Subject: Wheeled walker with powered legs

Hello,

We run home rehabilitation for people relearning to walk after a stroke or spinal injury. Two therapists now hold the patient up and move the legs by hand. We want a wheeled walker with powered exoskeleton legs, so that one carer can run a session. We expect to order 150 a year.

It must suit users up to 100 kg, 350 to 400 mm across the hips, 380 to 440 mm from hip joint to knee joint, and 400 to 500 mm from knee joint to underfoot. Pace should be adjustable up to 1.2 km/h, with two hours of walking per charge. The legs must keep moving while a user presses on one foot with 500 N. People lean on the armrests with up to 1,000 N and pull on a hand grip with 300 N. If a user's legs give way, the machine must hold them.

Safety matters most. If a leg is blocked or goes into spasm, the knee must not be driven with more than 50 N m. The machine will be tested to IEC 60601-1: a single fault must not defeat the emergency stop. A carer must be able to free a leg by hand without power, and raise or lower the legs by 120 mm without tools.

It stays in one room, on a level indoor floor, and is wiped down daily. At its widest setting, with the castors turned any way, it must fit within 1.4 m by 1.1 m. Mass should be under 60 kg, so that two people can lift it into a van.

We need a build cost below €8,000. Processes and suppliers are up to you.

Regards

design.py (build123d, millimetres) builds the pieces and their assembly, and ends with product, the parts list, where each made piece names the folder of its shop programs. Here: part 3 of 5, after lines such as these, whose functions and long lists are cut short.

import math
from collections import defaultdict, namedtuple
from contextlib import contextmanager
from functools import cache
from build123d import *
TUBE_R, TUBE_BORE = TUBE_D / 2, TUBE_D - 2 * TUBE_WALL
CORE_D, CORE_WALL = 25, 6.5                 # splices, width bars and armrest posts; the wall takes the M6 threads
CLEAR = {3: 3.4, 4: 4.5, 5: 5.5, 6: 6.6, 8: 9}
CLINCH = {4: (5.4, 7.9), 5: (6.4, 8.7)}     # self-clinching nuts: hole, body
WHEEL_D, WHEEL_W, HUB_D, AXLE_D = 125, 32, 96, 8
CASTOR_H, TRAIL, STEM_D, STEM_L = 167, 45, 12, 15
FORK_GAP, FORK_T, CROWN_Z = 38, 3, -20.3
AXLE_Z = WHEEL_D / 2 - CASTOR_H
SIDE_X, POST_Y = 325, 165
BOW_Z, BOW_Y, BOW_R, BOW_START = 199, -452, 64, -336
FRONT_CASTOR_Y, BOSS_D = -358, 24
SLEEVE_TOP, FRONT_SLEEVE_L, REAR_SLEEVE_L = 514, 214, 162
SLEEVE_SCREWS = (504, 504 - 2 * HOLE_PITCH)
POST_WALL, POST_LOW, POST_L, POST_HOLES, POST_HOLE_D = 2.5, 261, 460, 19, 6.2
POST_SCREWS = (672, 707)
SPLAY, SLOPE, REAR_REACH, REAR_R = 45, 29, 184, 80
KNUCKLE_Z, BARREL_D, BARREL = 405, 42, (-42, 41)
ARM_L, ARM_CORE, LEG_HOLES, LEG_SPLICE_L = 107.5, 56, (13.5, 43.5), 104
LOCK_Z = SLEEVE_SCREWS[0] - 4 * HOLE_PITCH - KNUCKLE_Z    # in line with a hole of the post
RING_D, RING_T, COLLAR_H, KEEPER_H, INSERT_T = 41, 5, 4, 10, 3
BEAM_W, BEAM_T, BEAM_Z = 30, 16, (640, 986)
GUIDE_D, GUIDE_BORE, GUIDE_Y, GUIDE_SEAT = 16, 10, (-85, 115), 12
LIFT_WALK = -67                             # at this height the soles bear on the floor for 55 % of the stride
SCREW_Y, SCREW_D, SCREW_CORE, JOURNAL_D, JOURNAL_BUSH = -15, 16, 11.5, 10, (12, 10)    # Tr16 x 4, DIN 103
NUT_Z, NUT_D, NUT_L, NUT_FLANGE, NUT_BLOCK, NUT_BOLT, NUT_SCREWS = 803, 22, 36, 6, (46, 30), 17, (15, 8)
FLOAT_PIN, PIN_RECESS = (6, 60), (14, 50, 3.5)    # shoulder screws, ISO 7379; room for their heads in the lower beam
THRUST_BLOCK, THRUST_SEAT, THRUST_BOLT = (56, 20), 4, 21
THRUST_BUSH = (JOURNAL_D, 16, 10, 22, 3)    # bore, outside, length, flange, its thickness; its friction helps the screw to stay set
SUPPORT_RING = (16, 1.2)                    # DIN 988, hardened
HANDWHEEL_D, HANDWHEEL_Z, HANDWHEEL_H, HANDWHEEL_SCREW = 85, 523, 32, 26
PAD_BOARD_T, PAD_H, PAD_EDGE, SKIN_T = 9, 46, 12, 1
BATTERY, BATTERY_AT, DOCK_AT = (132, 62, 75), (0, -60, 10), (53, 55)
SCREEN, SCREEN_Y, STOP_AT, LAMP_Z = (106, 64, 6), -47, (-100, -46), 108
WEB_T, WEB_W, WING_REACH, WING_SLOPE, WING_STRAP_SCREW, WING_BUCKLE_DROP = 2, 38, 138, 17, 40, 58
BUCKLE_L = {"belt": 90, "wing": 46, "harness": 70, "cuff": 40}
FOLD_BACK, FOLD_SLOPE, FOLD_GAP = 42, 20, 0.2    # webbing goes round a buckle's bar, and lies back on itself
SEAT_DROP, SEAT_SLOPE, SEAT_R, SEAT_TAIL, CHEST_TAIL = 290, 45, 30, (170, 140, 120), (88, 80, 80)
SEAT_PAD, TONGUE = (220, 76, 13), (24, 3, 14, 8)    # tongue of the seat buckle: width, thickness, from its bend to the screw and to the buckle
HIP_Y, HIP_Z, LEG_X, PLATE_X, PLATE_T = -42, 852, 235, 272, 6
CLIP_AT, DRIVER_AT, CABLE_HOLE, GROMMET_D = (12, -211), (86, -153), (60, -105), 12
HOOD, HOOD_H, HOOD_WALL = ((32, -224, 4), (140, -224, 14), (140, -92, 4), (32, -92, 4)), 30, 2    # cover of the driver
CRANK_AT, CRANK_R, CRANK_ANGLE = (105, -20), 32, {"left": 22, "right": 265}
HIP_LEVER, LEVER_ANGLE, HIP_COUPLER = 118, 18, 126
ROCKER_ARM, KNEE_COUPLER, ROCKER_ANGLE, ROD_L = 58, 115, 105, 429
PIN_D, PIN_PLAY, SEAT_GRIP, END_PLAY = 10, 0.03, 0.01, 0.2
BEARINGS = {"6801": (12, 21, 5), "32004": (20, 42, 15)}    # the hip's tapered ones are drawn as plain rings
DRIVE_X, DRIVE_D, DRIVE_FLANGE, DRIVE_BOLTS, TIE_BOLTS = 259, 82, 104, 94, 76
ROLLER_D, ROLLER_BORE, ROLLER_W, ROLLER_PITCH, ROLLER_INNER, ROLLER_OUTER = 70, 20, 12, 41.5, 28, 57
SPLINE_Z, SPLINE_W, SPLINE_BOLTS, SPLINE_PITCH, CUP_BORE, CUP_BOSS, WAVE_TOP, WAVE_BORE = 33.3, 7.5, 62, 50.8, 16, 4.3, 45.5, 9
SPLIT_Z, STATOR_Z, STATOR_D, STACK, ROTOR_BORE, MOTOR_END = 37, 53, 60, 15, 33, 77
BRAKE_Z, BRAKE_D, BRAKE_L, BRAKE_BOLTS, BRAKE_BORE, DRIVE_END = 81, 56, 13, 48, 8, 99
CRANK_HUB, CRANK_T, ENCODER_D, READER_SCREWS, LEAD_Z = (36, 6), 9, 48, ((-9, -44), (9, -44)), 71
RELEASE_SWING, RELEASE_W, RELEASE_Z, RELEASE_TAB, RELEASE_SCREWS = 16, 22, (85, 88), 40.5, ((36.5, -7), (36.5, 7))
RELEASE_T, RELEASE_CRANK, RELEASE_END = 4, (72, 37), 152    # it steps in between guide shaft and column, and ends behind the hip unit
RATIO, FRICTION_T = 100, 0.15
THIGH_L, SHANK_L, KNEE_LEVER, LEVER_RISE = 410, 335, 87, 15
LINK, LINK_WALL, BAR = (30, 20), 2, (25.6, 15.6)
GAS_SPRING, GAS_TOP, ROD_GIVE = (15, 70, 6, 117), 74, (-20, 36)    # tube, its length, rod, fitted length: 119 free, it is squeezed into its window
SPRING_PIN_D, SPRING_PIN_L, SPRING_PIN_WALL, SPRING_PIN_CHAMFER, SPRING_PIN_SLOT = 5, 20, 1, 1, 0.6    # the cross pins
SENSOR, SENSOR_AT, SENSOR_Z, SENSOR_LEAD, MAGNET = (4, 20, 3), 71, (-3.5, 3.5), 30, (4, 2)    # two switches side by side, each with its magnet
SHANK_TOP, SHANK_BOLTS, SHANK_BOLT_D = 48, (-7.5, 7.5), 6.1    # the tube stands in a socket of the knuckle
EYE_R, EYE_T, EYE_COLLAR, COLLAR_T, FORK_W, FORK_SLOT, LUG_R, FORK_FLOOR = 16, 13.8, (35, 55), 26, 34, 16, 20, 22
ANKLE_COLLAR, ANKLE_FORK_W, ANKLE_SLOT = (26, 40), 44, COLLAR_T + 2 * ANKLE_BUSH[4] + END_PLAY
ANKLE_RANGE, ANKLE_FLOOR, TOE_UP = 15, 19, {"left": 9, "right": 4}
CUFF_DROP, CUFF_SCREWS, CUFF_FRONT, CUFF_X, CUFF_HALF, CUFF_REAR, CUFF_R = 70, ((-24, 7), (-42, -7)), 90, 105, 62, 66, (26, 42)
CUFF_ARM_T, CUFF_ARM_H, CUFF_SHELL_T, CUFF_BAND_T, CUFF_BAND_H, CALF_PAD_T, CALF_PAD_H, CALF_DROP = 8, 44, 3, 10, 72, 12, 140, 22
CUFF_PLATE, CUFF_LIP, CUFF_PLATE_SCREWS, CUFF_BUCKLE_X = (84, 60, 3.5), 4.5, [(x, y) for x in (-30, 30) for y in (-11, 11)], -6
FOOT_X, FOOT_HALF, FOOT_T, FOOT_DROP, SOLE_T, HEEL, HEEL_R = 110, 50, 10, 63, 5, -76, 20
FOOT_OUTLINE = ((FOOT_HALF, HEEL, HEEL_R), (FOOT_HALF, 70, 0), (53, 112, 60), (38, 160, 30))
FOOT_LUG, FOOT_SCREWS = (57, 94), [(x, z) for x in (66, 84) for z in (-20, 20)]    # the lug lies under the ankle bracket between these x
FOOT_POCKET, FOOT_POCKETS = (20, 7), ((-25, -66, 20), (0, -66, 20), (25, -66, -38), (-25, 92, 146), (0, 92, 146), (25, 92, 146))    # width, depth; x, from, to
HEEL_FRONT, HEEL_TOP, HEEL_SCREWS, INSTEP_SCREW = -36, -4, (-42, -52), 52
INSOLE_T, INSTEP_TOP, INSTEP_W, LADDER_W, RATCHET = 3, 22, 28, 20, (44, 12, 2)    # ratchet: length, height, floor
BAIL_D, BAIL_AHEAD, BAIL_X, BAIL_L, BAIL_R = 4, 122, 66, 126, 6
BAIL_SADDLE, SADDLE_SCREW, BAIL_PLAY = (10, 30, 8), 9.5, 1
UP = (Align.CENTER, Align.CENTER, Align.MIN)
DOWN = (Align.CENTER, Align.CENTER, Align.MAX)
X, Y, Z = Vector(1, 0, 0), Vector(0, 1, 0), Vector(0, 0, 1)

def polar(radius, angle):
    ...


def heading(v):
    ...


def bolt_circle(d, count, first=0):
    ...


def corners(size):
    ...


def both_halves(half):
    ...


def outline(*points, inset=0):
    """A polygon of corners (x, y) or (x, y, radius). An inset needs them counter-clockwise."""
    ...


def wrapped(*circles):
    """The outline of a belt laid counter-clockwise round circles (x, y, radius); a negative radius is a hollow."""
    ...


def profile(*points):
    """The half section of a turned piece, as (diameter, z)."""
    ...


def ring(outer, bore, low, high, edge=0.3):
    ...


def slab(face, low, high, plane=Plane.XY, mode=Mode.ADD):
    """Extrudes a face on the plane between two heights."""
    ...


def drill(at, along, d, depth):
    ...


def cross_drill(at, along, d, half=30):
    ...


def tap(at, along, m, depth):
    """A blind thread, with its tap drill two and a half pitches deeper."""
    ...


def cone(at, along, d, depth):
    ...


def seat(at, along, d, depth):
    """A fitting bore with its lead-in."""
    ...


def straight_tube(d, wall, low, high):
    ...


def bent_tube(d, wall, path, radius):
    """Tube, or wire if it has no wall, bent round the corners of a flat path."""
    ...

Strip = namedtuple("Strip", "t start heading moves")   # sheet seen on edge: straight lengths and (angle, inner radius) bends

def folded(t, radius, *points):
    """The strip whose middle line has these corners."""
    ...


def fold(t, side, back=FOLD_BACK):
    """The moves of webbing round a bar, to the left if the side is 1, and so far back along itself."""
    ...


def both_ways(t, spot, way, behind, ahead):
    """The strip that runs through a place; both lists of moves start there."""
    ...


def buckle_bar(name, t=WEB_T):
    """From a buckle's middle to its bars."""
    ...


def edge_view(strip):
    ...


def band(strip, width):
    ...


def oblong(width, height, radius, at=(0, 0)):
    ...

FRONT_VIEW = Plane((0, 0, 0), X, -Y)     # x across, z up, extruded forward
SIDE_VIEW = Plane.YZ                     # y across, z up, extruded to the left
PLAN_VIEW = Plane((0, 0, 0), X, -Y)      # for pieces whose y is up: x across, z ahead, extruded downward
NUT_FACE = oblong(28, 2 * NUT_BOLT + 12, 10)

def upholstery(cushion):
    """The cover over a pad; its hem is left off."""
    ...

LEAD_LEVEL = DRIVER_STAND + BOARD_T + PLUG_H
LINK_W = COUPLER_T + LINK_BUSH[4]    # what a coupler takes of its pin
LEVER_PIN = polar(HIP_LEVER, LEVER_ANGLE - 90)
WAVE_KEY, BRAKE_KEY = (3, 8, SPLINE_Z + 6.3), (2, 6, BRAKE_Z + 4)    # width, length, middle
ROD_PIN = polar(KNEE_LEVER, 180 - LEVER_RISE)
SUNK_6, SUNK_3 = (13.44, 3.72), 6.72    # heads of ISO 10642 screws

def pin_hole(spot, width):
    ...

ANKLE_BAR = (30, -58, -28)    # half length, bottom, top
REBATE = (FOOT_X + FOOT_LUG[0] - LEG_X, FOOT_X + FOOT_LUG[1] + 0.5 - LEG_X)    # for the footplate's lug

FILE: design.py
ANKLE_POCKET = outline(*both_halves([(12, REBATE[0] + 5, 7), (12, REBATE[1] + 5, 5), (25, REBATE[1] + 5, 7), (25, 12, 7)]))


def make_ankle_bracket():
    (half, low, top), end, side = ANKLE_BAR, REBATE[0], ANKLE_FORK_W / 2
    with BuildPart() as bracket:
        slab(outline(*both_halves([(half, top), (21, 18, 12)])), -side, side)
        slab(outline((low, REBATE[1]), (FOOT_T - FOOT_DROP, REBATE[1]), (FOOT_T - FOOT_DROP, end), (top, end), (top, side), (low + 8, side), (low, side - 8)), -half, half, SIDE_VIEW)
        slab(oblong(100, 60, 0, (0, 30 - ANKLE_FLOOR)), -ANKLE_SLOT / 2, ANKLE_SLOT / 2, mode=Mode.SUBTRACT)
        slab(ANKLE_POCKET, -low - 24, -low, PLAN_VIEW, Mode.SUBTRACT)
        pin_hole((0, 0), ANKLE_FORK_W)
        for x, z in FOOT_SCREWS:
            tap((z, FOOT_T - FOOT_DROP, FOOT_X + x - LEG_X), Y, 6, 13)
    return bracket.part


# Cuff: x backward, y inward from the leg's plane, z up. From the front: arm, plate, strap, shell, band

CUFF_Y = LEG_X - CUFF_X
PLATE_FACE = CUFF_ARM_T / 2 - CUFF_FRONT
CUFF_FACE = PLATE_FACE + CUFF_PLATE[2] + WEB_T + CUFF_SHELL_T    # inside of the shell
CUFF_ARM = folded(CUFF_ARM_T, 1.5 * CUFF_ARM_T, (16, FORK_W / 2 + CUFF_ARM_T / 2), (-CUFF_FRONT, FORK_W / 2 + CUFF_ARM_T / 2), (-CUFF_FRONT, CUFF_Y + 24))
STRAP_ANCHOR = folded(3, 3, (-52, -FORK_W / 2 - 1.5), (20, -FORK_W / 2 - 1.5), (20, -42))
SHELL_WING, CALF_FRONT, CUFF_GAP, CUFF_CHANNEL = 70, -38, 3, CUFF_ARM_H + 0.6
NUT_HOLE = 10    # the plate's nut and the tip of its screw lie sunk in strap and shell


def round_calf(t, inset, rear=CUFF_REAR, closed=True):
    """A strip round the calf, inset from the band's outside; its ends meet on the inner side, or it is open to the front."""
    nose, back = ((-90, r - inset - t) for r in CUFF_R)
    y, straight_to = CUFF_Y + CUFF_HALF - inset - t / 2, rear - CUFF_R[1]
    behind = [back, 2 * (CUFF_HALF - CUFF_R[1]), back]
    if not closed:
        return Strip(t, (CALF_FRONT, y), 0, [straight_to - CALF_FRONT, *behind, straight_to - CALF_FRONT])
    straight_from = CUFF_FACE + CUFF_R[0]
    return Strip(t, (CUFF_GAP, y), 0, [straight_to - CUFF_GAP, *behind, straight_to - straight_from, nose, 2 * (CUFF_HALF - CUFF_R[0]), nose, -CUFF_GAP - straight_from])


def cuff_strip(inset):
    return round_calf(CUFF_BAND_T - 2 * inset, inset)


def calf_strip(inset):
    return round_calf(CALF_PAD_T - 2 * inset, CUFF_BAND_T + inset, closed=False)


def cuff_strap_strip():
    """Right round the shell, so that no pull goes through the foam. Its front end is sewn to the buckle, its tail lies round the calf."""
    loop, bar, over = round_calf(WEB_T, -CUFF_SHELL_T - WEB_T, CUFF_REAR - CUFF_SHELL_T), buckle_bar("cuff"), WEB_T + FOLD_GAP
    rear, front = loop.moves[0] + CUFF_GAP - CUFF_BUCKLE_X - bar, loop.moves[-1] + CUFF_GAP + CUFF_BUCKLE_X - bar
    return both_ways(WEB_T, (CUFF_BUCKLE_X + bar, loop.start[1]), 0, [*fold(WEB_T, -1, rear), (-90, loop.moves[1][1] + over), 60],
                     [rear, *loop.moves[1:-1], front, *fold(WEB_T, 1, front), (20, loop.moves[-2][1] + over), WEB_T])


CUFF_STRAP = cuff_strap_strip()
SHELL_TIP = Vector(CUFF_FACE + CUFF_R[0], CUFF_Y - CUFF_HALF + CUFF_R[0]) + polar(CUFF_R[0] + CUFF_SHELL_T / 2, 180 + SHELL_WING)
CUFF_SHELL = Strip(CUFF_SHELL_T, SHELL_TIP + polar(6, SHELL_WING - 90), 90 + SHELL_WING, [6, (-SHELL_WING, CUFF_R[0]), 2 * (CUFF_HALF - CUFF_R[0]), (-SHELL_WING, CUFF_R[0]), 6])


def make_cuff_arm():
    with BuildPart() as arm:
        band(CUFF_ARM, CUFF_ARM_H)
        for x, z in (*CUFF_SCREWS, *[(x, 0) for x in SHANK_BOLTS]):
            cross_drill((x, FORK_W / 2, z), Y, CLEAR[6], 10)
        slab(oblong(48, 6, 3, (CUFF_Y - 10, 0)), -CUFF_FRONT - 5, 5 - CUFF_FRONT, SIDE_VIEW, Mode.SUBTRACT)
    return arm.part


def make_strap_anchor():
    """Its flange takes the ends of a second strap."""
    with BuildPart() as anchor:
        band(STRAP_ANCHOR, 36)
        for x, z in CUFF_SCREWS:
            cross_drill((x, -FORK_W / 2, z), Y, CLEAR[6], 10)
        for k in (-1, 0, 1):
            cross_drill((20, -34, 12 * k), X, CLEAR[4], 5)
    return anchor.part


def make_cuff_plate():
    """x inward from the cuff's middle, y up, z backward. It slides along the arm between its lips."""
    with BuildPart() as plate:
        slab(oblong(*CUFF_PLATE[:2], 7), -CUFF_LIP, CUFF_PLATE[2])
        slab(oblong(2 * CUFF_PLATE[0], CUFF_CHANNEL, 0), -CUFF_LIP, 0, mode=Mode.SUBTRACT)
        cross_drill((0, 0), Z, CLINCH[5][0])
        for spot in CUFF_PLATE_SCREWS:
            cross_drill(spot, Z, CLEAR[3])
            cone(spot, Z, SUNK_3, (SUNK_3 - CLEAR[3]) / 2)
    return plate.part


def cuff_holes(small):
    for (y, z), d in (((0, 0), NUT_HOLE), *[(spot, small) for spot in CUFF_PLATE_SCREWS]):
        cross_drill((CUFF_FACE, CUFF_Y + y, z), X, d, 8)


def make_cuff_shell():
    with BuildPart() as shell:
        band(CUFF_SHELL, 60)
        cuff_holes(3)
    return shell.part

def make_cuff_strap():
    with BuildPart() as strap:
        band(CUFF_STRAP, WEB_W)
        cuff_holes(CLEAR[3])
    return strap.part


def shortened(strip, by):
    return strip._replace(start=Vector(strip.start) + polar(by, strip.heading), moves=[strip.moves[0] - by, *strip.moves[1:-1], strip.moves[-1] - by])


def cuff_cushion(inset, low):
    with BuildPart() as pad:
        slab(edge_view(shortened(cuff_strip(inset), inset)), low, CUFF_BAND_H - inset)
    return pad.part


def calf_cushion(inset, low):
    with BuildPart() as pad:
        slab(edge_view(shortened(calf_strip(inset), inset)), low, CALF_PAD_H - inset)
    return pad.part


def make_cuff_band():
    return cuff_cushion(SKIN_T, 0)


def make_cuff_band_cover():
    return upholstery(cuff_cushion)


def make_calf_pad():
    return calf_cushion(SKIN_T, 0)


def make_calf_pad_cover():
    return upholstery(calf_cushion)


# Foot: x outward from the foot's middle, y up from the ankle, z ahead

EDGE_SCREW_Y = FOOT_T / 2 - FOOT_DROP
SOLE_POCKETS = [oblong(FOOT_POCKET[0], to - start, 7, (x, (start + to) / 2)) for x, start, to in FOOT_POCKETS]
INSTEP_SIDE = [(FOOT_HALF + WEB_T / 2, EDGE_SCREW_Y - 8), (FOOT_HALF + WEB_T / 2, -14), (30, INSTEP_TOP)]
INSTEP_STRAP = folded(WEB_T, 10, (44, -2), *both_halves(INSTEP_SIDE)[2:])    # from the inner edge over the foot; its free end lies under the ladder strap
LADDER = folded(2, 10, INSTEP_SIDE[0], *both_halves([(INSTEP_SIDE[1][0], -6), (32, INSTEP_TOP + WEB_T + RATCHET[2])]))
HEEL_CUP = folded(3, HEEL_R, *both_halves([(-FOOT_HALF - 1.5, HEEL_FRONT), (-FOOT_HALF - 1.5, HEEL - 1.5)]))    # y ahead, z up
BAIL_PATH = both_halves([(0.5, BAIL_L), (28, BAIL_L), (6, 24), (15, 0)])    # from its pivot; the wire's ends meet inside the band
BAIL_PIVOT = Vector(-BAIL_AHEAD, FOOT_T - FOOT_DROP + (BAIL_D + BAIL_PLAY) / 2)    # from the ankle, x backward


@cache
def make_footplate_left():
    """y ahead, z downward. It is solid where the toe's load bends it most."""
    half, (heel, *front) = ANKLE_BAR[0], FOOT_OUTLINE
    lug = [(FOOT_HALF, -half, 5), (FOOT_LUG[1], -half, 3), (FOOT_LUG[1], half, 3), (FOOT_HALF, half, 7)]
    with BuildPart() as plate:
        slab(outline(heel, *lug, *both_halves(front), (-FOOT_HALF, HEEL, HEEL_R)), 0, FOOT_T)
        slab(oblong(40, BAIL_SADDLE[1] + 2, 4, (BAIL_X - 12, BAIL_AHEAD)), 0, FOOT_T)
        for face in SOLE_POCKETS:
            slab(face, FOOT_T - FOOT_POCKET[1], FOOT_T, mode=Mode.SUBTRACT)
        for s in (-1, 1):
            cross_drill((BAIL_X, BAIL_AHEAD + s * SADDLE_SCREW), Z, 4)
            for y in (*HEEL_SCREWS, INSTEP_SCREW):
                tap((s * FOOT_HALF, y, FOOT_T / 2), -X * s, 4, 9)
        for spot in FOOT_SCREWS:
            cross_drill(spot, Z, CLEAR[6])
            cone((*spot, FOOT_T), -Z, SUNK_6[0], (SUNK_6[0] - CLEAR[6]) / 2)
    return plate.part


def make_footplate_right():
    return mirror(make_footplate_left(), Plane.YZ)


def make_sole():
    with BuildPart() as sole:
        slab(outline(*both_halves(FOOT_OUTLINE)), 0, SOLE_T)
    return sole.part


def make_insole():
    with BuildPart() as insole:
        slab(outline(*both_halves(FOOT_OUTLINE), inset=3), 0, INSOLE_T)
        with Locations((0, 114, 0)):
            with GridLocations(12, 12, 5, 5):
                Cylinder(3, 10, mode=Mode.SUBTRACT)    # tread under the ball of the foot
    return insole.part


def make_heel_cup():
    with BuildPart() as cup:
        slab(edge_view(HEEL_CUP), -FOOT_DROP - 1, HEEL_TOP)
        slab(outline((HEEL + HEEL_R, HEEL_TOP), (HEEL + HEEL_R + 10, HEEL_TOP, 10), (HEEL_FRONT, FOOT_T - FOOT_DROP + 5), (HEEL_FRONT + 5, HEEL_TOP + 5)),
             -2 * FOOT_HALF, 2 * FOOT_HALF, SIDE_VIEW, Mode.SUBTRACT)    # its wings fall away to the front
        for width, height, z in ((58, 22, -35), (48, 8, -14)):
            slab(oblong(width, height, height / 2, (0, z)), -HEEL - 5, 5 - HEEL, FRONT_VIEW, Mode.SUBTRACT)
        for y in HEEL_SCREWS:
            cross_drill((0, y, EDGE_SCREW_Y), X, CLEAR[4], 2 * FOOT_HALF)
    return cup.part


def make_instep_strap():
    with BuildPart() as strap:
        band(INSTEP_STRAP, INSTEP_W)
        cross_drill((-FOOT_HALF, EDGE_SCREW_Y, 0), X, CLEAR[4], 5)
    return strap.part


def make_toe_bail():
    return bent_tube(BAIL_D, 0, BAIL_PATH, BAIL_R)


def make_bail_saddle():
    """The bail swings in its groove, so that the band only pulls along the wire."""
    groove = BAIL_D + BAIL_PLAY
    with BuildPart() as saddle:
        slab(oblong(*BAIL_SADDLE[:2], 3), 0, BAIL_SADDLE[2])
        slab(oblong(groove, 2 * groove, groove / 2), -BAIL_SADDLE[0], BAIL_SADDLE[0], SIDE_VIEW, Mode.SUBTRACT)
        for s in (-1, 1):
            cross_drill((0, s * SADDLE_SCREW), Z, CLEAR[4])
    return saddle.part


# ---------------------------------------------------------------- bought parts

def turned(*points):
    with BuildPart() as part:
        revolve(profile(*points), Axis.Z)
    return part.part


def washer(outer, bore, high, edge=0.1):
    with BuildPart() as part:
        revolve(ring(outer, bore, 0, high, edge), Axis.Z)
    return part.part


def socket_screw(head, d, length, top, key):
    with BuildPart() as screw:
        revolve(profile((0, -length), (d - 1, -length), (d, 0.5 - length), *head, (0, top)), Axis.Z)
        with BuildSketch(Plane.XY.offset(top)):
            RegularPolygon(key / 2, 6, major_radius=False)
        extrude(amount=-0.35 * d, mode=Mode.SUBTRACT)
    return screw.part


def make_button_screw(d, length):    # ISO 7380
    head, top, key = {3: (5.7, 1.65, 2), 4: (7.6, 2.2, 2.5), 5: (9.5, 2.75, 3), 6: (10.5, 3.3, 4), 8: (14, 4.4, 5)}[d]
    return socket_screw([(d, 0), (head, 0), (head, 0.2 * top), (0.8 * head, 0.7 * top), (0.52 * head, top)], d, length, top, key)


def make_cap_screw(d, length):    # ISO 4762
    head, key = {3: (5.5, 2.5), 4: (7, 3), 5: (8.5, 4), 6: (10, 5)}[d]
    return socket_screw([(d, 0), (head, 0), (head, 0.9 * d), (head - 0.2 * d, d)], d, length, d, key)


def make_sunk_screw(d, length):    # ISO 10642
    return socket_screw([(d, -0.62 * d), (2.24 * d, 0)], d, length, 0, {3: 2, 6: 4}[d])


def make_set_screw(d, length):    # ISO 4026
    return socket_screw([(d, 0)], d, length, 0, d / 2)


def make_tapping_screw():
    return turned((0, -9.5), (0.7, -9.5), (3.5, -6.7), (3.5, 0), (6.6, 0), (6.6, 1.7), (4.5, 2.9), (0, 2.9))


def make_float_pin():    # ISO 7379; origin on the shoulder's end
    d, length = FLOAT_PIN
    return socket_screw([(5, 0), (d, 0), (d, length), (10, length), (10, length + 4), (9, length + 4.5)], 5, 9.5, length + 4.5, 3)


def hexagon_nut(flats, bore, high):
    with BuildPart() as nut:
        with BuildSketch():
            RegularPolygon(flats / 2, 6, major_radius=False, rotation=30)
            Circle(bore / 2, mode=Mode.SUBTRACT)
        extrude(amount=high)
    return nut.part


def make_dowel(d, length):
    return turned((0, 0), (d - 0.8, 0), (d, 0.4), (d, length - 0.4), (d - 0.8, length), (0, length))


def make_spring_pin():    # ISO 8752
    with BuildPart() as pin:
        with Locations((0, 0, -SPRING_PIN_L / 2)):
            Cylinder(SPRING_PIN_D / 2, SPRING_PIN_L)
            chamfer(pin.edges().filter_by(GeomType.CIRCLE), SPRING_PIN_CHAMFER, 0.5 * SPRING_PIN_WALL)
            Cylinder(SPRING_PIN_D / 2 - SPRING_PIN_WALL, SPRING_PIN_L, mode=Mode.SUBTRACT)
        with Locations((0, -SPRING_PIN_D / 2, -SPRING_PIN_L / 2)):
            Box(SPRING_PIN_SLOT, SPRING_PIN_D, SPRING_PIN_L, mode=Mode.SUBTRACT)
    return pin.part


def make_gas_spring():
    """Its rod ends in a pad of the tube's diameter."""
    d, body, rod, length = GAS_SPRING
    return turned((0, 0), (d, 0, 2.5), (d, body, 1.5), (rod, body), (rod, length - 5), (d, length - 5), (d, length, 2.5), (0, length))


def make_overload_switch():
    with BuildPart() as switch:
        slab(oblong(*SENSOR[:2], SENSOR[0] / 2), 0, SENSOR[2])
    return switch.part


def make_bearing_ring(size, outer):
    bore, d, wide = BEARINGS[size]
    race = bore + 0.32 * (d - bore)
    return washer(d, race + 0.6, wide, 0.3) if outer else washer(race, bore, wide, 0.3)


def make_key(width, length):
    with BuildPart() as key:
        slab(oblong(width, length, width / 2), 0, width)
    return key.part


def make_castor_race():
    return turned((14, CROWN_Z + 0.3), (60, CROWN_Z + 0.3), (68, -12, 2), (66, -9, 2), (30, -8), (14, -8))


def make_castor_head():
    with BuildPart() as head:
        revolve(profile((0, CROWN_Z - 8), (20, CROWN_Z - 8), (20, CROWN_Z - 5.3), (14, CROWN_Z - 5.3), (14, -8), (STEM_D, -8), (STEM_D, STEM_L - 1), (STEM_D - 2, STEM_L), (0, STEM_L)), Axis.Z)
        with BuildSketch():
            RegularPolygon(10.5, 6, major_radius=False)
        extrude(amount=-8)
    return head.part


def make_castor_fork():
    half = FORK_GAP / 2
    with BuildPart() as fork:
        revolve(profile((14.4, CROWN_Z), (64, CROWN_Z, 4), (64, CROWN_Z - 14), (58, CROWN_Z - 14), (58, CROWN_Z - 5), (14.4, CROWN_Z - 5)), Axis.Z)
        for low in (half, -half - FORK_T):
            slab(outline((-22, CROWN_Z - 3), (62, CROWN_Z - 3, 5), (57, AXLE_Z - 12, 11), (35, AXLE_Z - 12, 11), (8, -55, 30), (-22, -40)), low, low + FORK_T, FRONT_VIEW)
        slab(oblong(34, FORK_GAP, 0, (43, 0)), CROWN_Z - 6, CROWN_Z - 3)
        slab(outline((52, -24), (92, -22, 6), (112, -56), (106, -58), (84, -44), (52, -36)), -half, half, FRONT_VIEW)    # brake pedal, released
        with Locations(Plane((TRAIL, 0, AXLE_Z), z_dir=Y)):
            Cylinder(AXLE_D / 2, FORK_GAP + 2 * FORK_T)
        for x, z in ((68, -33), (90, -31)):
            with Locations(Plane((x, 0, z), z_dir=Y)):
                Cylinder(3, FORK_GAP + 4)
    return fork.part


def make_castor_nut():
    with BuildPart() as nut:
        with BuildSketch():
            RegularPolygon(7, 6, major_radius=False)
        extrude(amount=6)
        Cylinder(AXLE_D / 2, 9, align=UP)
    return nut.part


def make_castor_hub():
    rim, boss = WHEEL_W / 2 - 1, FORK_GAP / 2 - 0.3
    half = [(AXLE_D + 0.2, boss), (22, boss), (26, rim - 1), (HUB_D - 10, rim - 3), (HUB_D - 6, rim), (HUB_D, rim)]
    return turned(*half, *[(d, -z) for d, z in reversed(half)])


def make_castor_tyre():
    half = [(HUB_D, WHEEL_W / 2 - 1), (WHEEL_D - 8, WHEEL_W / 2, 6), (WHEEL_D, 5, 10)]
    return turned(*half, *[(d, -z, *r) for d, z, *r in reversed(half)])


def make_grip(tube, length, end):
    """Origin on the tube's end. Its bore is 3 % under the tube."""
    return turned((0.97 * tube, -length), (tube + 4, -length), (tube + 4, 3, end), (0, 3), (0, 0), (0.97 * tube, 0))


def make_post_plug():
    bore = CORE_D - 2 * POST_WALL
    return turned((0, -2.5), (CORE_D - 0.4, -2.5, 1.5), (CORE_D - 0.4, 0), (bore + 0.08, 0), (bore + 0.08, 6), (bore - 1, 7), (bore - 4, 7), (bore - 4, 0), (0, 0))


GUIDE_L = BEAM_Z[1] + GUIDE_SEAT - BEAM_Z[0]
THRUST_Z = BEAM_Z[0] - THRUST_SEAT


def make_guide_shaft():
    return washer(GUIDE_D, GUIDE_BORE, GUIDE_L, 1)


def make_lead_screw():
    low, step, top, end = HANDWHEEL_Z + 12, THRUST_Z + THRUST_BUSH[4] + SUPPORT_RING[1], BEAM_Z[1] - 0.3, BEAM_Z[1] + 12
    with BuildPart() as screw:    # the thread runs out in a neck, whose full shoulder stands on the support ring
        revolve(profile((0, low), (JOURNAL_D - 1, low), (JOURNAL_D, low + 0.5), (JOURNAL_D, step), (SCREW_CORE, step), (SCREW_CORE, step + 4), (SCREW_D, step + 6), (SCREW_D, top),
                        (JOURNAL_D, top), (JOURNAL_D, end - 0.5), (JOURNAL_D - 1, end), (0, end)), Axis.Z)
        with Locations((JOURNAL_D / 2 + 1.5, 0, HANDWHEEL_Z + HANDWHEEL_SCREW)):
            Box(5, JOURNAL_D, 9, mode=Mode.SUBTRACT)    # flat for the handwheel's screw
    return screw.part


def make_lead_nut():
    with BuildPart() as nut:
        slab(NUT_FACE, -NUT_FLANGE, 0)
        Cylinder(NUT_D / 2, NUT_L, align=UP)
        chamfer(nut.edges().sort_by(Axis.Z)[-1], 1)
        cross_drill((0, 0), Z, SCREW_D + 0.1, NUT_L)
        for s in (-1, 1):
            cross_drill((0, s * NUT_BOLT), Z, CLEAR[6])
    return nut.part


def make_roller_outer_ring():
    p, c = ROLLER_PITCH + 0.5, ROLLER_W / 2
    with BuildPart() as outer:
        revolve(profile((p, 0), (ROLLER_D - 1.2, 0), (ROLLER_D, 0.6), (ROLLER_D, ROLLER_W - 0.6), (ROLLER_D - 1.2, ROLLER_W), (p, ROLLER_W), (p, c + 3.4), (p + 6.8, c), (p, c - 3.4)), Axis.Z)
        for spot in bolt_circle(ROLLER_OUTER, 6):
            cross_drill(spot, Z, CLEAR[3])
            drill(spot, Z, 6.5, 3.3)
    return outer.part


def make_roller_inner_ring():
    p, c = ROLLER_PITCH, ROLLER_W / 2
    with BuildPart() as inner:    # the crossed rollers are drawn as one ridge
        revolve(profile((ROLLER_BORE + 1.2, 0), (p - 0.5, 0), (p - 0.5, c - 3.4), (p, c - 3.4), (p + 6.8, c), (p, c + 3.4), (p - 0.5, c + 3.4), (p - 0.5, ROLLER_W), (ROLLER_BORE, ROLLER_W), (ROLLER_BORE, 0.6)), Axis.Z)
        for spot in bolt_circle(ROLLER_INNER, 6):
            cross_drill(spot, Z, 3)
    return inner.part


def make_circular_spline():
    with BuildPart() as spline:
        revolve(ring(ROLLER_D, SPLINE_PITCH + 0.1, SPLINE_Z, SPLINE_Z + SPLINE_W, 0.5), Axis.Z)
        for spot in bolt_circle(SPLINE_BOLTS, 12):
            drill(spot, Z, 3.5, MOTOR_END)
    return spline.part


def make_flexspline():
    d, low, top = SPLINE_PITCH - 0.4, ROLLER_W, SPLINE_Z + SPLINE_W
    with BuildPart() as cup:
        revolve(profile((CUP_BORE, low), (35, low), (35, low + 0.4), (d - 5, low + 0.4), (d - 0.6, low + 2.5), (d - 0.6, SPLINE_Z - 0.6), (d, SPLINE_Z), (d, top), (d - 1.8, top),
                        (d - 1.8, low + 2.8), (d - 5.6, low + 1), (35, low + 1), (35, low + CUP_BOSS), (CUP_BORE, low + CUP_BOSS)), Axis.Z)
        for spot in bolt_circle(ROLLER_INNER, 6):
            drill(spot, Z, CLEAR[3], SPLINE_Z)
    return cup.part


def make_wave_generator():
    d, low, top = SPLINE_PITCH - 2.5, SPLINE_Z + 0.3, SPLINE_Z + SPLINE_W - 0.3
    with BuildPart() as plug:
        revolve(profile((WAVE_BORE, low), (d, low), (d, top), (d - 4, top), (d - 4, top - 2), (d - 9, top - 2), (d - 9, top), (20.9, top), (20.9, WAVE_TOP), (WAVE_BORE, WAVE_TOP)), Axis.Z)
        slab(oblong(WAVE_KEY[0], 5.9, 0, (0, 2.95)), low, WAVE_TOP, mode=Mode.SUBTRACT)
    return plug.part


def make_stator():
    low, top = STATOR_Z, STATOR_Z + STACK
    with BuildPart() as stator:
        revolve(profile((43, low), (45.6, low), (45.6, low - 4.5, 1.5), (56.4, low - 4.5, 1.5), (56.4, low), (STATOR_D, low), (STATOR_D, top), (56.4, top), (56.4, top + 4.5, 1.5),
                        (52, top + 4.5), (52, top + 6.5), (44, top + 6.5), (44, top + 5), (45.6, top + 5), (45.6, top), (43, top)), Axis.Z)
        with Locations((0, 0, low + STACK / 2)):
            with PolarLocations(21.5, 18):
                Box(2.4, 1.2, STACK, mode=Mode.SUBTRACT)    # slot mouths
    return stator.part


def make_rotor():
    with BuildPart() as rotor:
        revolve(ring(41.8, ROTOR_BORE, STATOR_Z - 2, STATOR_Z + STACK + 2), Axis.Z)
        with Locations((0, 0, STATOR_Z + STACK / 2)):
            with PolarLocations(20.9, 20):
                Box(4, 0.5, STACK + 4, mode=Mode.SUBTRACT)    # between the magnets
    return rotor.part


def make_brake_body():
    with BuildPart() as body:
        revolve(profile((42, BRAKE_Z), (BRAKE_D, BRAKE_Z), (BRAKE_D, BRAKE_Z + BRAKE_L), (15, BRAKE_Z + BRAKE_L), (15, BRAKE_Z + 3.2), (42, BRAKE_Z + 3.2)), Axis.Z)
        revolve(ring(BRAKE_D + 2, BRAKE_D - 3, RELEASE_Z[0] - 0.05, RELEASE_Z[1] + 0.05, 0.05), Axis.Z, mode=Mode.SUBTRACT)
        for spot in bolt_circle(BRAKE_BOLTS, 3, 90):
            drill(spot, Z, 3.2, DRIVE_END)
    return body.part


def make_brake_release():
    """The ring whose cams lift the armature; the brake's springs turn it back."""
    with BuildPart() as release:
        slab(oblong(RELEASE_TAB, RELEASE_W, 0, (RELEASE_TAB / 2, 0)), *RELEASE_Z)
        Cylinder(RELEASE_TAB, DRIVE_END, align=UP, mode=Mode.INTERSECT)
        straight_tube(BRAKE_D + 4, 3.45, *RELEASE_Z)
        for spot in RELEASE_SCREWS:
            drill(spot, Z, 3, DRIVE_END)
    return release.part


def make_brake_disc():
    with BuildPart() as disc:
        revolve(profile((BRAKE_BORE, BRAKE_Z + 0.1), (40, BRAKE_Z + 0.1), (40, BRAKE_Z + 3.1), (14, BRAKE_Z + 3.1), (14, BRAKE_Z + 8), (BRAKE_BORE, BRAKE_Z + 8)), Axis.Z)
        slab(oblong(BRAKE_KEY[0], 5, 0, (0, 2.5)), BRAKE_Z, DRIVE_END, mode=Mode.SUBTRACT)
    return disc.part


READER_T = 5.2


def make_encoder_reader():
    with BuildPart() as reader:
        slab(oblong(28, 27, 2, (0, -36.5)), -READER_T, 0)
        cross_drill((0, 0), Z, ENCODER_D + 0.6)
        for spot in READER_SCREWS:
            cross_drill(spot, Z, CLEAR[3])
            cone((*spot, -READER_T), Z, SUNK_3, 1.7)
    return reader.part


def make_battery():
    with BuildPart() as pack:
        Box(*BATTERY, align=UP)
        fillet(pack.edges(), 2)
        for d, depth in ((19.6, 3.3), (12.2, 12)):    # its half of the dock
            drill((DOCK_AT[0], BATTERY[1] / 2, DOCK_AT[1] - BATTERY_AT[2]), -Y, d, depth)
    return pack.part


def make_screen():
    with BuildPart() as screen:
        slab(oblong(*SCREEN[:2], 1), -SCREEN[2], 0)
        slab(oblong(SCREEN[0] - 6.6, SCREEN[1] - 6.6, 2), 0, 2)
    return screen.part


def make_stop_body():
    return turned((0, -28), (15.6, -28), (15.6, -9.5), (16, -9.5), (16, 0), (20, 0), (20, 5), (12.2, 5), (12.2, -6), (0, -6))


def make_stop_head():
    return turned((0, -2), (12, -2), (12, 10), (30, 12, 2), (30, 21, 5), (0, 22))


def make_lamp():
    with BuildPart() as lamp:
        slab(oblong(5, 18, 2.4), -8, 0)
    return lamp.part


def make_socket():
    """M12 power socket in an M16 panel hole; z points out of the panel."""
    return turned((0, -12), (16, -12), (16, 0), (19, 0), (19, 3), (12, 3), (12, 12), (0, 12))


def make_battery_dock():
    return turned((0, -10), (16, -10), (16, 0), (19, 0), (19, 3), (12, 3), (12, 10), (9, 12), (0, 12))


def make_plug():
    with BuildPart() as plug:
        revolve(profile((12, 3), (17, 3), (17, 16), (15, 16), (15, 37, 2), (0, 37), (0, 12), (12, 12)), Axis.Z)
        with Locations(Plane((0, 0, 29), z_dir=X)):
            Cylinder(7, 26, align=UP)
    return plug.part


def make_plug_boot():
    return turned((0, 0), (14, 0), (14, 14), (9, 40), (0, 40))


def make_rocker_switch():
    with BuildPart() as switch:
        Box(21, 15, 2, align=UP)
        Box(19, 12.7, 11, align=DOWN)
        Box(7.8, 4.8, 17, align=DOWN)
        slab(outline((-8, 2), (8, 2), (8, 5), (-8, 3)), -5, 5, FRONT_VIEW)
    return switch.part


def make_buckle(name, high, web=WEB_W, t=WEB_T):
    """Both halves, closed. The webbing comes along x under z = 0, between floor and bar, and goes up round the bar."""
    length, bar = BUCKLE_L[name], buckle_bar(name, t)
    with BuildPart() as buckle:
        slab(oblong(length, web + 8, 3), -t - 1, high)
        chamfer(buckle.edges().group_by(Axis.Z)[-1], 1.5)
        for s in (-1, 1):
            slab(oblong(length - 2 * bar + 4 * t + 1, web + 0.4, 0, (s * length / 2, 0)), -t, high, mode=Mode.SUBTRACT)
            with Locations(Plane((s * bar, 0, t), z_dir=Y)):
                Cylinder(t, web + 2)
    return buckle.part


def make_release_buckle(name, high, web=WEB_W, t=WEB_T):
    """Its socket is hollow, and open at the sides, where the fingers press; the prongs are left off."""
    with BuildPart() as buckle:
        add(make_buckle(name, high, web, t))
        slab(oblong(2 * buckle_bar(name, t) - 4 * t - 7, 2 * web, 0), 1 - t, high - 2.5, mode=Mode.SUBTRACT)
    return buckle.part


def make_cuff_buckle():
    high = 8
    with BuildPart() as buckle:
        add(make_buckle("cuff", high))
        with Locations(*[spot + Z * high for spot in (Vector(), *corners((9, 24)))]):    # rivet heads
            Cone(2.2, 1.2, 1, align=UP)
    return buckle.part


def make_seat_buckle():
    width, t, screw, neck = TONGUE
    bend = Vector(BUCKLE_L["harness"] / 2 + neck, WEB_T)
    hole = bend + polar(screw, 90 - SEAT_SLOPE)
    with BuildPart() as buckle:
        add(make_release_buckle("harness", 9))
        slab(edge_view(folded(t, t, (0, WEB_T), bend, hole + polar(width / 2 - 3, 90 - SEAT_SLOPE))), -width / 2, width / 2, FRONT_VIEW)
        cross_drill((hole.X, 0, hole.Y), X.rotate(Axis.Y, SEAT_SLOPE), CLEAR[6], t)
    return buckle.part


def make_ratchet():
    length, high, floor = RATCHET
    with BuildPart() as ratchet:
        slab(oblong(length, INSTEP_W, 3), 0, high)
        chamfer(ratchet.edges().group_by(Axis.Z)[-1], 1.5)
        slab(oblong(length, LADDER_W + 0.4, 0), floor, floor + LADDER.t, mode=Mode.SUBTRACT)
        for s in (-1, 1):
            slab(oblong(4, LADDER_W, 1, (s * (length / 2 - 7), 0)), floor, high, mode=Mode.SUBTRACT)
    return ratchet.part


def make_ladder_strap():
    with BuildPart() as strap:    # its teeth are left off
        band(LADDER, LADDER_W)
        cross_drill((FOOT_HALF, EDGE_SCREW_Y, 0), X, CLEAR[4], 5)
    return strap.part


def make_star_knob():
    with BuildPart() as knob:
        revolve(profile((0, -20), (5, -20), (6, -19.5), (6, 0), (14, 0), (14, 10), (32, 12), (32, 20, 3), (0, 20)), Axis.Z)
        with PolarLocations(18, 7, 90):
            Cylinder(5, 50, mode=Mode.SUBTRACT)
    return knob.part


SLING_TILT, SLING_DROP, SLING_L = 31, Vector(28, -90), 90
SLING_GRIP = Plane(SLING_DROP, x_dir=Z, z_dir=polar(1, SLING_TILT))


def make_sling_strap():
    ends = [SLING_DROP + polar(s * (SLING_L / 2 + 12), SLING_TILT) for s in (-1, 1)]
    loop = [(-13, -WEB_T / 2, 3), (ends[0].X, ends[0].Y, 5), (ends[1].X, ends[1].Y, 3), (13, -WEB_T / 2, 3)]
    with BuildPart() as strap:
        slab(outline(*loop, inset=-WEB_T / 2), -10, 10)
        slab(outline(*loop, inset=WEB_T / 2), -10, 10, mode=Mode.SUBTRACT)
        cross_drill((0, 0, 0), Y, CLEAR[5], 5)
    return strap.part


def make_sling_foam():
    ribs = [(d, k * 11 + z) for k in range(-3, 4) for d, z in ((32, -1.5), (28, 0), (32, 1.5))]
    return turned((25, 3 - SLING_L / 2), (32, 3 - SLING_L / 2, 2), *ribs, (32, SLING_L / 2 - 3, 2), (25, SLING_L / 2 - 3))


def make_sling_core():
    return washer(25, 21, SLING_L)


def make_tee_nut():
    return turned((5, 1), (15, 1), (15, 0), (6.5, 0), (6.5, -8), (5, -8))


def make_clinch_nut(m):
    shank, body = CLINCH[m]
    return turned((m, -0.9), (shank, -0.9), (shank, 0), (body, 0), (body, 2), (m, 2))


def make_lock_nut(m):    # ISO 7040
    flats, high, top = {5: (8, 4.7, 6.2), 6: (10, 5.2, 7)}[m]
    with BuildPart() as nut:
        add(hexagon_nut(flats, m, high))
        revolve(profile((m, high), (0.94 * flats, high), (0.8 * flats, top), (m, top)), Axis.Z)
    return nut.part


def make_insert(m, length):
    return turned((m, -length), (m + 1, -length), (m + 1, 0), (m, 0))


def make_charge_socket():
    return turned((0, -13), (6.5, -13), (6.5, -8), (8, -8), (8, 0), (10, 0), (10, 2), (5.6, 2), (5.6, -7), (0, -7))


def make_grommet():
    with BuildPart() as bush:
        revolve(profile((9.6, -PLATE_T - 2), (GROMMET_D - 1, -PLATE_T - 2), (GROMMET_D + 0.8, -PLATE_T), (GROMMET_D - 0.2, -PLATE_T), (GROMMET_D - 0.2, 0), (15, 0), (15, 1.5, 1), (9.6, 1.5)), Axis.Z)
        for size in ((2, 16), (16, 2)):    # four barbed fingers
            slab(oblong(*size, 0), -PLATE_T - 2, -0.5, mode=Mode.SUBTRACT)
    return bush.part


def make_lead_grommet():
    """Origin on the wall's outer face. Its membrane, which closes round the lead, is left off."""
    return turned((7.2, -HOOD_WALL - 1.5), (GROMMET_D - 1, -HOOD_WALL - 1.5), (GROMMET_D + 1.2, -HOOD_WALL), (GROMMET_D, -HOOD_WALL), (GROMMET_D, 0), (15, 0), (15, 1.5, 1), (7.2, 1.5))


def make_flanged_bush(bore, d, length, flange, t, mouth=0.4):
    """Origin under the flange."""
    return turned((bore, t - length), (d - 0.6, t - length), (d, t - length + 0.5), (d, 0), (flange, 0), (flange, t), (bore + 2 * mouth, t), (bore, t - mouth))


def make_friction_shim():
    with BuildPart() as shim:
        Cylinder(17.5, FRICTION_T, align=UP)
        cross_drill((0, 0), Z, ROLLER_BORE + 0.2)
        for spot in bolt_circle(ROLLER_INNER, 6):
            cross_drill(spot, Z, CLEAR[3])
    return shim.part


STRAP_TOP = Vector(-CUFF_FRONT, CUFF_ARM_H / 2 - CUFF_DROP)


def bail_line(toe_up):
    """In the shank's frame: the bail's pivot, and its turn from upright when it points along the band."""
    pivot = Vector(0, -SHANK_L) + BAIL_PIVOT.rotate(Axis.Z, -toe_up)
    return pivot, heading(STRAP_TOP - pivot) - 90


def bail_swing(toe_up):
    return bail_line(toe_up)[1] + toe_up


def make_toe_strap(toe_up):
    """In the shank's frame: round the cuff arm and the bail, a quarter to a third longer than it is free."""
    pivot, lean = bail_line(toe_up)
    bail = pivot + polar(BAIL_L, 90 + lean)
    front, rear = (STRAP_TOP + X * (s * CUFF_ARM_T / 2) for s in (-1, 1))
    rests = [(rear, 0.05), (front, 0.05), (bail, BAIL_D / 2), (rear - Y * CUFF_ARM_H, 0.05)]
    with BuildPart() as strap:
        for grow, mode in ((WEB_T, Mode.ADD), (0, Mode.SUBTRACT)):
            slab(wrapped(*[(p.X, p.Y, radius + grow) for p, radius in rests]), -WEB_W / 2, WEB_W / 2, mode=mode)
    return strap.part


CABLE_D, TIE_Y = 7, -250
TIE_DROP = TUBE_R + CABLE_D / 2 + 0.3


def make_cable_tie():
    with BuildPart() as tie:
        slab(wrapped((0, 0, TUBE_R + 1.2), (0, -TIE_DROP, CABLE_D / 2 + 1.5)), -2.4, 2.4)
        slab(oblong(5, 7, 1, (TUBE_R + 2.5, 0)), -3.5, 3.5)
        slab(wrapped((0, 0, TUBE_R), (0, -TIE_DROP, CABLE_D / 2 + 0.3)), -4, 4, mode=Mode.SUBTRACT)
    return tie.part


CLIP_RISE = LEAD_LEVEL - PLATE_T
LEAD_D, LEAD_RISE = 2.5, 6    # lead of the overload switches, along the plate's inner face


def make_cable_clip(d, rise):
    """Origin on the plate; the cable runs along x. It grips the sheath, and takes the pull off the plug."""
    with BuildPart() as clip:
        revolve(profile((0, -PLATE_T - 3), (3, -PLATE_T - 3), (CLEAR[4] + 0.8, -PLATE_T), (CLEAR[4] - 0.2, -PLATE_T), (CLEAR[4] - 0.2, 0), (11, 0), (11, 1.5), (6, 2.5), (6, rise), (0, rise)), Axis.Z)
        slab(oblong(1.4, 8, 0), -PLATE_T - 3, -1, mode=Mode.SUBTRACT)    # the barbed stem is split
        with Locations(Plane((0, 0, rise), z_dir=X)):
            Cylinder(d / 2 + 1.8, 6.4)
            Cylinder(d / 2, 10, mode=Mode.SUBTRACT)
    return clip.part


# ---------------------------------------------------------------- assembly

def at(origin=(0, 0, 0), z=Z, x=None):
    return Plane(origin, x_dir=x, z_dir=z).location


def turn(angle, origin=(0, 0, 0)):
    return Pos(Vector(origin)) * Rot(0, 0, angle)

class Bench:
    """Where each copy sits, what it moves with, and how it gets there. The right side is the left one, mirrored."""

    def __init__(self):
        self.places, self.bodies = defaultdict(list), defaultdict(list, frame=[])
        self.steps, self.joins, self.joints, self.loops, self.stops, self.couples = [], [], [], [], [], []
        self.drives, self.tools, self.springs, self.wheels, self.cables = [], [], [], [], []
        self.side, self.body, self.base, self.even, self.groups = 1, "frame", Location(), "y", 0

    @property
    def hand(self):
        return "left" if self.side > 0 else "right"

    def named(self, name):
        return name if name == "frame" else f"{self.hand} {name}"

    def point(self, p):
        p = (self.base * Pos(Vector(p))).position
        return Vector(self.side * p.X, p.Y, p.Z)

    def way(self, v):
        return self.point(v) - self.point((0, 0, 0))

    @contextmanager
    def on(self, body=None, where=Location(), even=None):
        """even: the axis of the pieces that may be turned end for end on the other side."""
        before = self.body, self.base, self.even
        self.body, self.base, self.even = body or self.body, self.base * where, even or self.even
        yield
        self.body, self.base, self.even = before

    @contextmanager
    def group(self, name, come=None, travel=60):
        """What is built aside, and then put in as one."""
        self.groups += 1
        before, self.steps, name = self.steps, [], f"{name} {self.groups}"
        yield
        before.append({"group": name, "steps": self.steps})
        self.steps = before
        self.step(["@" + name], come, travel)

    def step(self, names, come, travel):
        self.steps.append({"put": names, **({"from": self.way(come), "travel": travel} if come else {})})

    def place(self, piece, where, even=None, body=None):
        plane = Plane(where)
        x, y, z = map(self.way, (plane.x_dir, plane.y_dir, plane.z_dir))
        if self.side < 0:
            x, z = {"x": (-x, z), "y": (x, z), "z": (x, -z), "diagonal": (-y, z)}[even or self.even]
        self.places[piece].append(at(self.point(plane.origin), z, x))
        name = f"{piece}-{len(self.places[piece])}"
        self.bodies[self.named(body or self.body)].append(name)
        return name

    def put(self, piece, where=Location(), come=None, travel=60, even=None, body=None, **joins):
        """joins: the kind of join, and the copy or copies that it is made to."""
        name = self.place(piece, where, even, body)
        self.step([name], come, travel)
        self.join(name, **joins)
        return name

    def lay(self, piece, where, how, even=None, **joins):
        """Webbing and ties."""
        name = self.place(piece, where, even)
        self.steps.append({"put": [name], "in_place": how})
        self.join(name, **joins)
        return name

    def buckle(self, piece, where, strap):
        """One bar is sewn into a fold of the strap, the other grips a free end."""
        name = self.place(piece, where, "y")
        self.steps.append({"put": [name], "along": strap})
        self.join(name, sew=strap)
        return name

    def join(self, name, **joins):
        self.joins += [[name, other, kind] for kind, others in joins.items() for other in ([others] if isinstance(others, str) else others)]

    def unit(self, parts, where, come, travel=40, even=None):
        """Parts (piece, body) that are bought as one."""
        names = [self.place(piece, where, even, body) for piece, body in parts]
        self.step(names, come, travel)
        return names

    def bearing(self, size, where, come, inner=None, outer=None, seat=None):
        rings = self.unit([(f"Bearing {size} inner", inner), (f"Bearing {size} outer", outer)], where, come, BEARINGS[size][2] + 12, "y")
        self.join(rings[1], press=seat or [])
        return rings[0]

    def several(self, piece, spots, out, travel, body=None, z=None, **joins):
        """Round parts that go in side by side."""
        names = [self.place(piece, at(spot, z or out), "y", body) for spot in spots]
        self.step(names, out, travel)
        for name in names:
            self.join(name, **joins)
        return names

    def screws(self, kind, d, length, spots, out, body=None):
        return self.several(f"{kind} screw M{d}x{length}", spots, out, length + 2, body)

    def tube_screws(self, centres, *outs, d=6, length=10, radius=TUBE_R):
        for out in outs:
            self.screws("Button", d, length, [Vector(c) + out * radius for c in centres], out)

    def bolts(self, centres, out, d=6, radius=TUBE_R):
        """Right through, with lock nuts."""
        self.tube_screws(centres, out, d=d, length=round(2 * radius + 8), radius=radius)
        self.several(f"Lock nut M{d}", [Vector(c) - out * radius for c in centres], -out, 12)

    def joint(self, name, on, moves, spot=(0, 0, 0), axis=X, kind="hinge", **more):
        """The axis is the same on both sides."""
        self.joints.append({"name": self.named(name), "type": kind, "on": self.named(on), "moves": self.named(moves), "at": self.point(spot), "axis": axis, **more})

    def loop(self, a, b, spot):
        self.loops.append({"between": [self.named(a), self.named(b)], "at": self.point(spot), "axis": X})

    def cable(self, d, *points, finish="black rubber"):
        """points: (place, direction), or (place, direction, body)."""
        through = [[self.named(body[0] if body else self.body), self.point(p), self.way(Vector(v).normalized())] for p, v, *body in points]
        self.cables.append({"d": d, "finish": finish, "through": through})

    def copies(self, piece, shape):
        return [place * shape for place in self.places[piece]]


def meeting(a, ra, b, rb, sense=1):
    """The point ra from a and rb from b, counter-clockwise of the line from a to b; clockwise if the sense is -1."""
    span = (b - a).length
    return a + polar(ra, heading(b - a) + sense * math.degrees(math.acos((ra ** 2 + span ** 2 - rb ** 2) / (2 * ra * span))))


Pose = namedtuple("Pose", "pin lever rocker rod_top knee rod_foot hip shank")


def gait(crank):
    """The pins of one leg, from its hip axis, and the turn of thigh and shank."""
    hip, pin = Vector(), Vector(CRANK_AT) + polar(CRANK_R, crank)
    lever, rocker = meeting(hip, HIP_LEVER, pin, HIP_COUPLER, -1), meeting(hip, ROCKER_ARM, pin, KNEE_COUPLER)
    swing = heading(lever) - heading(LEVER_PIN)
    rod_top, knee = polar(ROCKER_ARM, heading(rocker) + ROCKER_ANGLE), polar(THIGH_L, swing - 90)
    rod_foot = meeting(knee, KNEE_LEVER, rod_top, ROD_L)
    return Pose(pin, lever, rocker, rod_top, knee, rod_foot, swing, heading(rod_foot - knee) % 360 - heading(ROD_PIN))


def footing(crank):
    """At walking height: how far the floor lifts the hip unit off its nut, how far the toe is up."""
    pose = gait(crank)
    ankle = pose.knee + polar(SHANK_L, pose.shank - 90)

    def room(toe_up):
        ends = [ankle + Vector(-ahead, -FOOT_DROP - SOLE_T).rotate(Axis.Z, pose.shank - toe_up) for _, ahead, _ in (FOOT_OUTLINE[0], FOOT_OUTLINE[-1])]
        return HIP_Z + LIFT_WALK + min(end.Y for end in ends) - 1

    flat = min(pose.shank, ANKLE_RANGE)
    toe_up = next((angle for angle in range(ANKLE_RANGE, math.ceil(flat), -1) if room(angle) >= 0), flat)
    return max(0, -room(toe_up)), toe_up, ankle.X


def ankle_move(hand, toe_up):
    return {f"{hand} ankle": round(TOE_UP[hand] - toe_up, 1), f"{hand} bail": round(bail_swing(toe_up) - bail_swing(TOE_UP[hand]), 1)}


def walk(strides, step=20, strides_a_minute=25):
    """The legs half a turn apart. The walker rolls as far as the foot on the floor goes back."""
    start, moves, roll = {"left": CRANK_ANGLE["right"] - 180, "right": CRANK_ANGLE["right"]}, [], 0
    for turned_by in range(0, round(360 * strides) + 1, step):
        move, strokes = {}, []
        for hand, crank in start.items():
            rise, toe_up, back = footing(crank + turned_by)
            move |= {f"{hand} crank": crank + turned_by - CRANK_ANGLE[hand], f"{hand} float": round(rise, 1), f"{hand} spring link": 0, **ankle_move(hand, toe_up)}
            strokes.append(back - footing(crank + turned_by - step)[2])
        roll += max(strokes) * (turned_by > 0)
        moves.append({"move": {**move, "roll": round(roll)}, "seconds": round(step / 6 / strides_a_minute, 3), "steady": True})
    return moves


def fit_castor(b, name, x, y):
    swivel, wheel = f"{name} swivel", f"{name} wheel"
    with b.on(where=at((x, y, CASTOR_H), Z, Y)):
        axle = Vector(TRAIL, 0, AXLE_Z)
        parts = [b.place("Castor head", Location()), b.place("Castor race", Location()), b.place("Castor fork", Location(), body=swivel),
                 *[b.place("Castor nut", at(axle + Y * (s * (FORK_GAP / 2 + FORK_T)), Y * s), body=swivel) for s in (-1, 1)],
                 b.place("Castor hub", at(axle, Y), body=wheel), b.place("Castor tyre", at(axle, Y), body=wheel)]
        b.step(parts, -Z, STEM_L + 5)
        b.joint(swivel, "frame", swivel, axis=Z)
        b.joint(wheel, swivel, wheel, axle)    # the brake pedal is drawn as part of the fork
        b.wheels.append([b.named(wheel), parts[-1]])


def fit_base(b):
    for y in (-POST_Y, POST_Y):
        post = b.put("Post", Pos(0, y, 0), -Z, 130, "x")
        b.bolts([(0, y, z) for z in POST_SCREWS], X)
    b.put("Post plug", Pos(0, POST_Y, POST_LOW), -Z, 15, press=post)    # its ribs are drawn as a plain stem
    with b.group("front base", -Z, SLEEVE_TOP - POST_LOW + 10):
        elbow = b.put("Bow elbow", at((0, -POST_Y, BOW_Z), X, Y), even="z")
        b.put("Front sleeve", Pos(0, -POST_Y, 0), Z, even="x", weld=elbow)
        b.put(f"Bow half {b.hand}", Pos(0, 0, BOW_Z), -Y, even="z", weld=elbow)
    splay = polar(1, SPLAY)
    across, arm = splay.cross(Z), splay * polar(1, -SLOPE).X + Z * polar(1, -SLOPE).Y
    knuckle = Vector(0, POST_Y, KNUCKLE_Z)
    foot = Vector(0, POST_Y, CASTOR_H) + splay * REAR_REACH
    with b.group("rear base", -Z, SLEEVE_TOP - POST_LOW + 10):
        sleeve = b.put("Rear sleeve", Pos(0, POST_Y, 0))
        b.put("Sleeve collar", Pos(knuckle + Z * (BARREL[1] + RING_T)), Z, 70, weld=sleeve)
        b.put("Thrust ring", Pos(knuckle + Z * BARREL[1]), -Z, 110)
        b.put(f"Rear elbow {b.hand}", at(knuckle, Z, splay), -Z, 110)
        for out, length in ((X, 8), (-X, 5)):
            b.screws("Set", 5, length, [knuckle + Z * LOCK_Z + out * (BARREL_D / 2)], out)
        b.put("Elbow keeper", Pos(knuckle + Z * (BARREL[0] - KEEPER_H)), -Z)
        b.screws("Set", 5, 6, [knuckle + Vector(TUBE_R + 6, 0, BARREL[0] - KEEPER_H / 2)], X)
        b.put("Leg splice", at(knuckle + arm * ARM_L, arm, across), arm)
        with b.group("rear leg", arm):
            leg = b.put("Rear leg", at(knuckle, across, splay), even="z")
            b.put("Castor insert", Pos(foot), -Z, weld=leg)
        b.tube_screws([knuckle + arm * (ARM_L + s * hole) for s in (-1, 1) for hole in LEG_HOLES], across, -across)
    b.bolts([(0, y, z) for y in (-POST_Y, POST_Y) for z in SLEEVE_SCREWS], -Y)
    b.bolts([knuckle + Z * LOCK_Z], -Y, radius=BARREL_D / 2)
    fit_castor(b, "front", 0, FRONT_CASTOR_Y)
    fit_castor(b, "rear", foot.X, foot.Y)


def fit_drive(b, crank_angle):
    """On the face of the output bearing."""
    rest = turn(-RELEASE_SWING / 2)
    with b.group("gear", -Z, DRIVE_END):
        b.put("Gear housing")
        crank_turn = turn(crank_angle - 90)
        b.step([b.place("Output bearing outer", Location()), b.place("Output bearing inner", crank_turn, body="crank")], -Z, 20)
        b.screws("Cap", 3, 14, [p + Z * 3.3 for p in bolt_circle(ROLLER_OUTER, 6)], -Z)
        b.put("Encoder reader", come=-Z)
        b.screws("Sunk", 3, 10, [(*p, -READER_T) for p in READER_SCREWS], -Z)
        with b.on("crank", crank_turn):
            with b.group("crank", -Z, 30):
                crank = b.put("Crank")
                b.put("Encoder ring", Pos(0, 0, -CRANK_HUB[1]), Z, glue=crank)
                b.put("Friction shim", Pos(0, 0, -FRICTION_T), Z)
            b.screws("Cap", 3, 12, [p - Z * (CRANK_HUB[1] + 1) for p in bolt_circle(ROLLER_INNER, 6)], -Z)
            b.put("Friction shim", Pos(0, 0, ROLLER_W), Z)
            cup = b.put("Flexspline", Pos(0, 0, FRICTION_T), Z)
            b.several("Cap screw M3x10", [p + Z * (ROLLER_W + FRICTION_T + CUP_BOSS) for p in bolt_circle(ROLLER_INNER, 6)], Z, 40)
        b.put("Circular spline", come=Z)
        b.screws("Cap", 3, 12, [p + Z * (SPLINE_Z + SPLINE_W) for p in bolt_circle(SPLINE_BOLTS, 12)], Z)
        with b.group("motor", Z, 30):
            housing = b.put("Motor housing")
            stator = b.put("Motor stator", come=Z, glue=housing)
            wide = BEARINGS["6801"][2]
            front = b.bearing("6801", Pos(0, 0, STATOR_Z - 1 - wide), Z, inner="rotor", seat=housing)
            with b.on("rotor"):
                with b.group("rotor", Z):
                    shaft = b.put("Rotor shaft")
                    rotor = b.put("Motor rotor", come=-Z, glue=shaft)
                b.put("Wave key", at((0, WAVE_BORE / 2 - 0.6 * WAVE_KEY[0], WAVE_KEY[2]), Y, X), Y, 6)
                wave = b.put("Wave generator", come=-Z)
                b.put("Large washer M4", at((0, 0, SPLINE_Z + 0.3), -Z), -Z)
                b.screws("Button", 3, 8, [(0, 0, SPLINE_Z - 0.7)], -Z)
            rear = b.bearing("6801", Pos(0, 0, MOTOR_END - wide), Z, inner="rotor")
            b.join(shaft, press=[front, rear])
            b.put("Brake plate", come=Z)
            b.put("Brake key", at((0, BRAKE_BORE / 2 - 0.6 * BRAKE_KEY[0], BRAKE_KEY[2]), Y, X), Y, 6, body="rotor")
            release = b.place("Brake release", rest, "y", "release")
            b.step([b.place("Brake body", Location()), b.place("Brake disc", Location(), body="rotor"), release], Z, 40)
            b.screws("Button", 3, 16, [p + Z * (BRAKE_Z + BRAKE_L) for p in bolt_circle(BRAKE_BOLTS, 3, 90)], Z)
        cap = b.put("Brake cap", come=Z, even="y")
        b.screws("Cap", 3, 55, [p + Z * (BRAKE_Z + 2) for p in bolt_circle(TIE_BOLTS, 4, 45)], Z)
    with b.on("release", rest):
        b.put("Release lever", FRONT_VIEW.location, Z, 20, "z")
        b.screws("Cap", 3, 8, [(*p, RELEASE_Z[1] + RELEASE_T) for p in RELEASE_SCREWS], Z)
    b.joint("brake release", "carriage", "release", (0, 0, sum(RELEASE_Z) / 2), range=[0, RELEASE_SWING], holds_by="hand")
    b.stops += [{"joint": b.named("brake release"), "at": angle, "between": [release, cap]} for angle in (0, RELEASE_SWING)]
    b.joint("crank", "carriage", "crank", after={b.named("spring link"): 0})    # the link stays shut below its 400 N
    b.joint("rotor", "carriage", "rotor")
    b.couples.append({"follows": b.named("rotor"), "drive": b.named("crank"), "ratio": -RATIO, "between": [wave, cup], "unit": True})
    # 0.75 N m x 100 x 0.7 = 52.5, which the driver limits to 50. The brake holds 0.6 N m x 100
    b.drives.append({"joint": b.named("crank"), "by": [stator, rotor], "rated": 50, "peak": 50, "speed": 180, "brake": True})


def fit_eye(b, piece, where, bush="Eye bush", thick=EYE_T, travel=175):
    with b.on(where=where, even="z"), b.group("eye", -Y, travel):
        eye = b.put(piece)
        for out in (Z, -Z):
            b.several(bush, [out * (thick / 2)], out, 15, press=eye)
    return eye


def link_screws(b, drops):
    b.tube_screws([(0, -drop) for drop in drops], Z, -Z, d=5, length=8, radius=LINK[1] / 2)


def fit_pin(b, spot=(0, 0), piece="Joint pin", width=FORK_W):
    b.put(piece, Pos(Vector(spot)), Z, width)
    for out in (Z, -Z):
        b.screws("Sunk", 6, 12, [Vector(spot) + out * (width / 2)], out)


def keep_on(b, root, out, links, body):
    """Washer and screw on the end of a link pin."""
    end = root + out * (links * LINK_W + END_PLAY)
    b.several("Large washer M6", [end], out, 6, body)
    b.screws("Button", 6, 10, [end + out * 1.6], out, body)
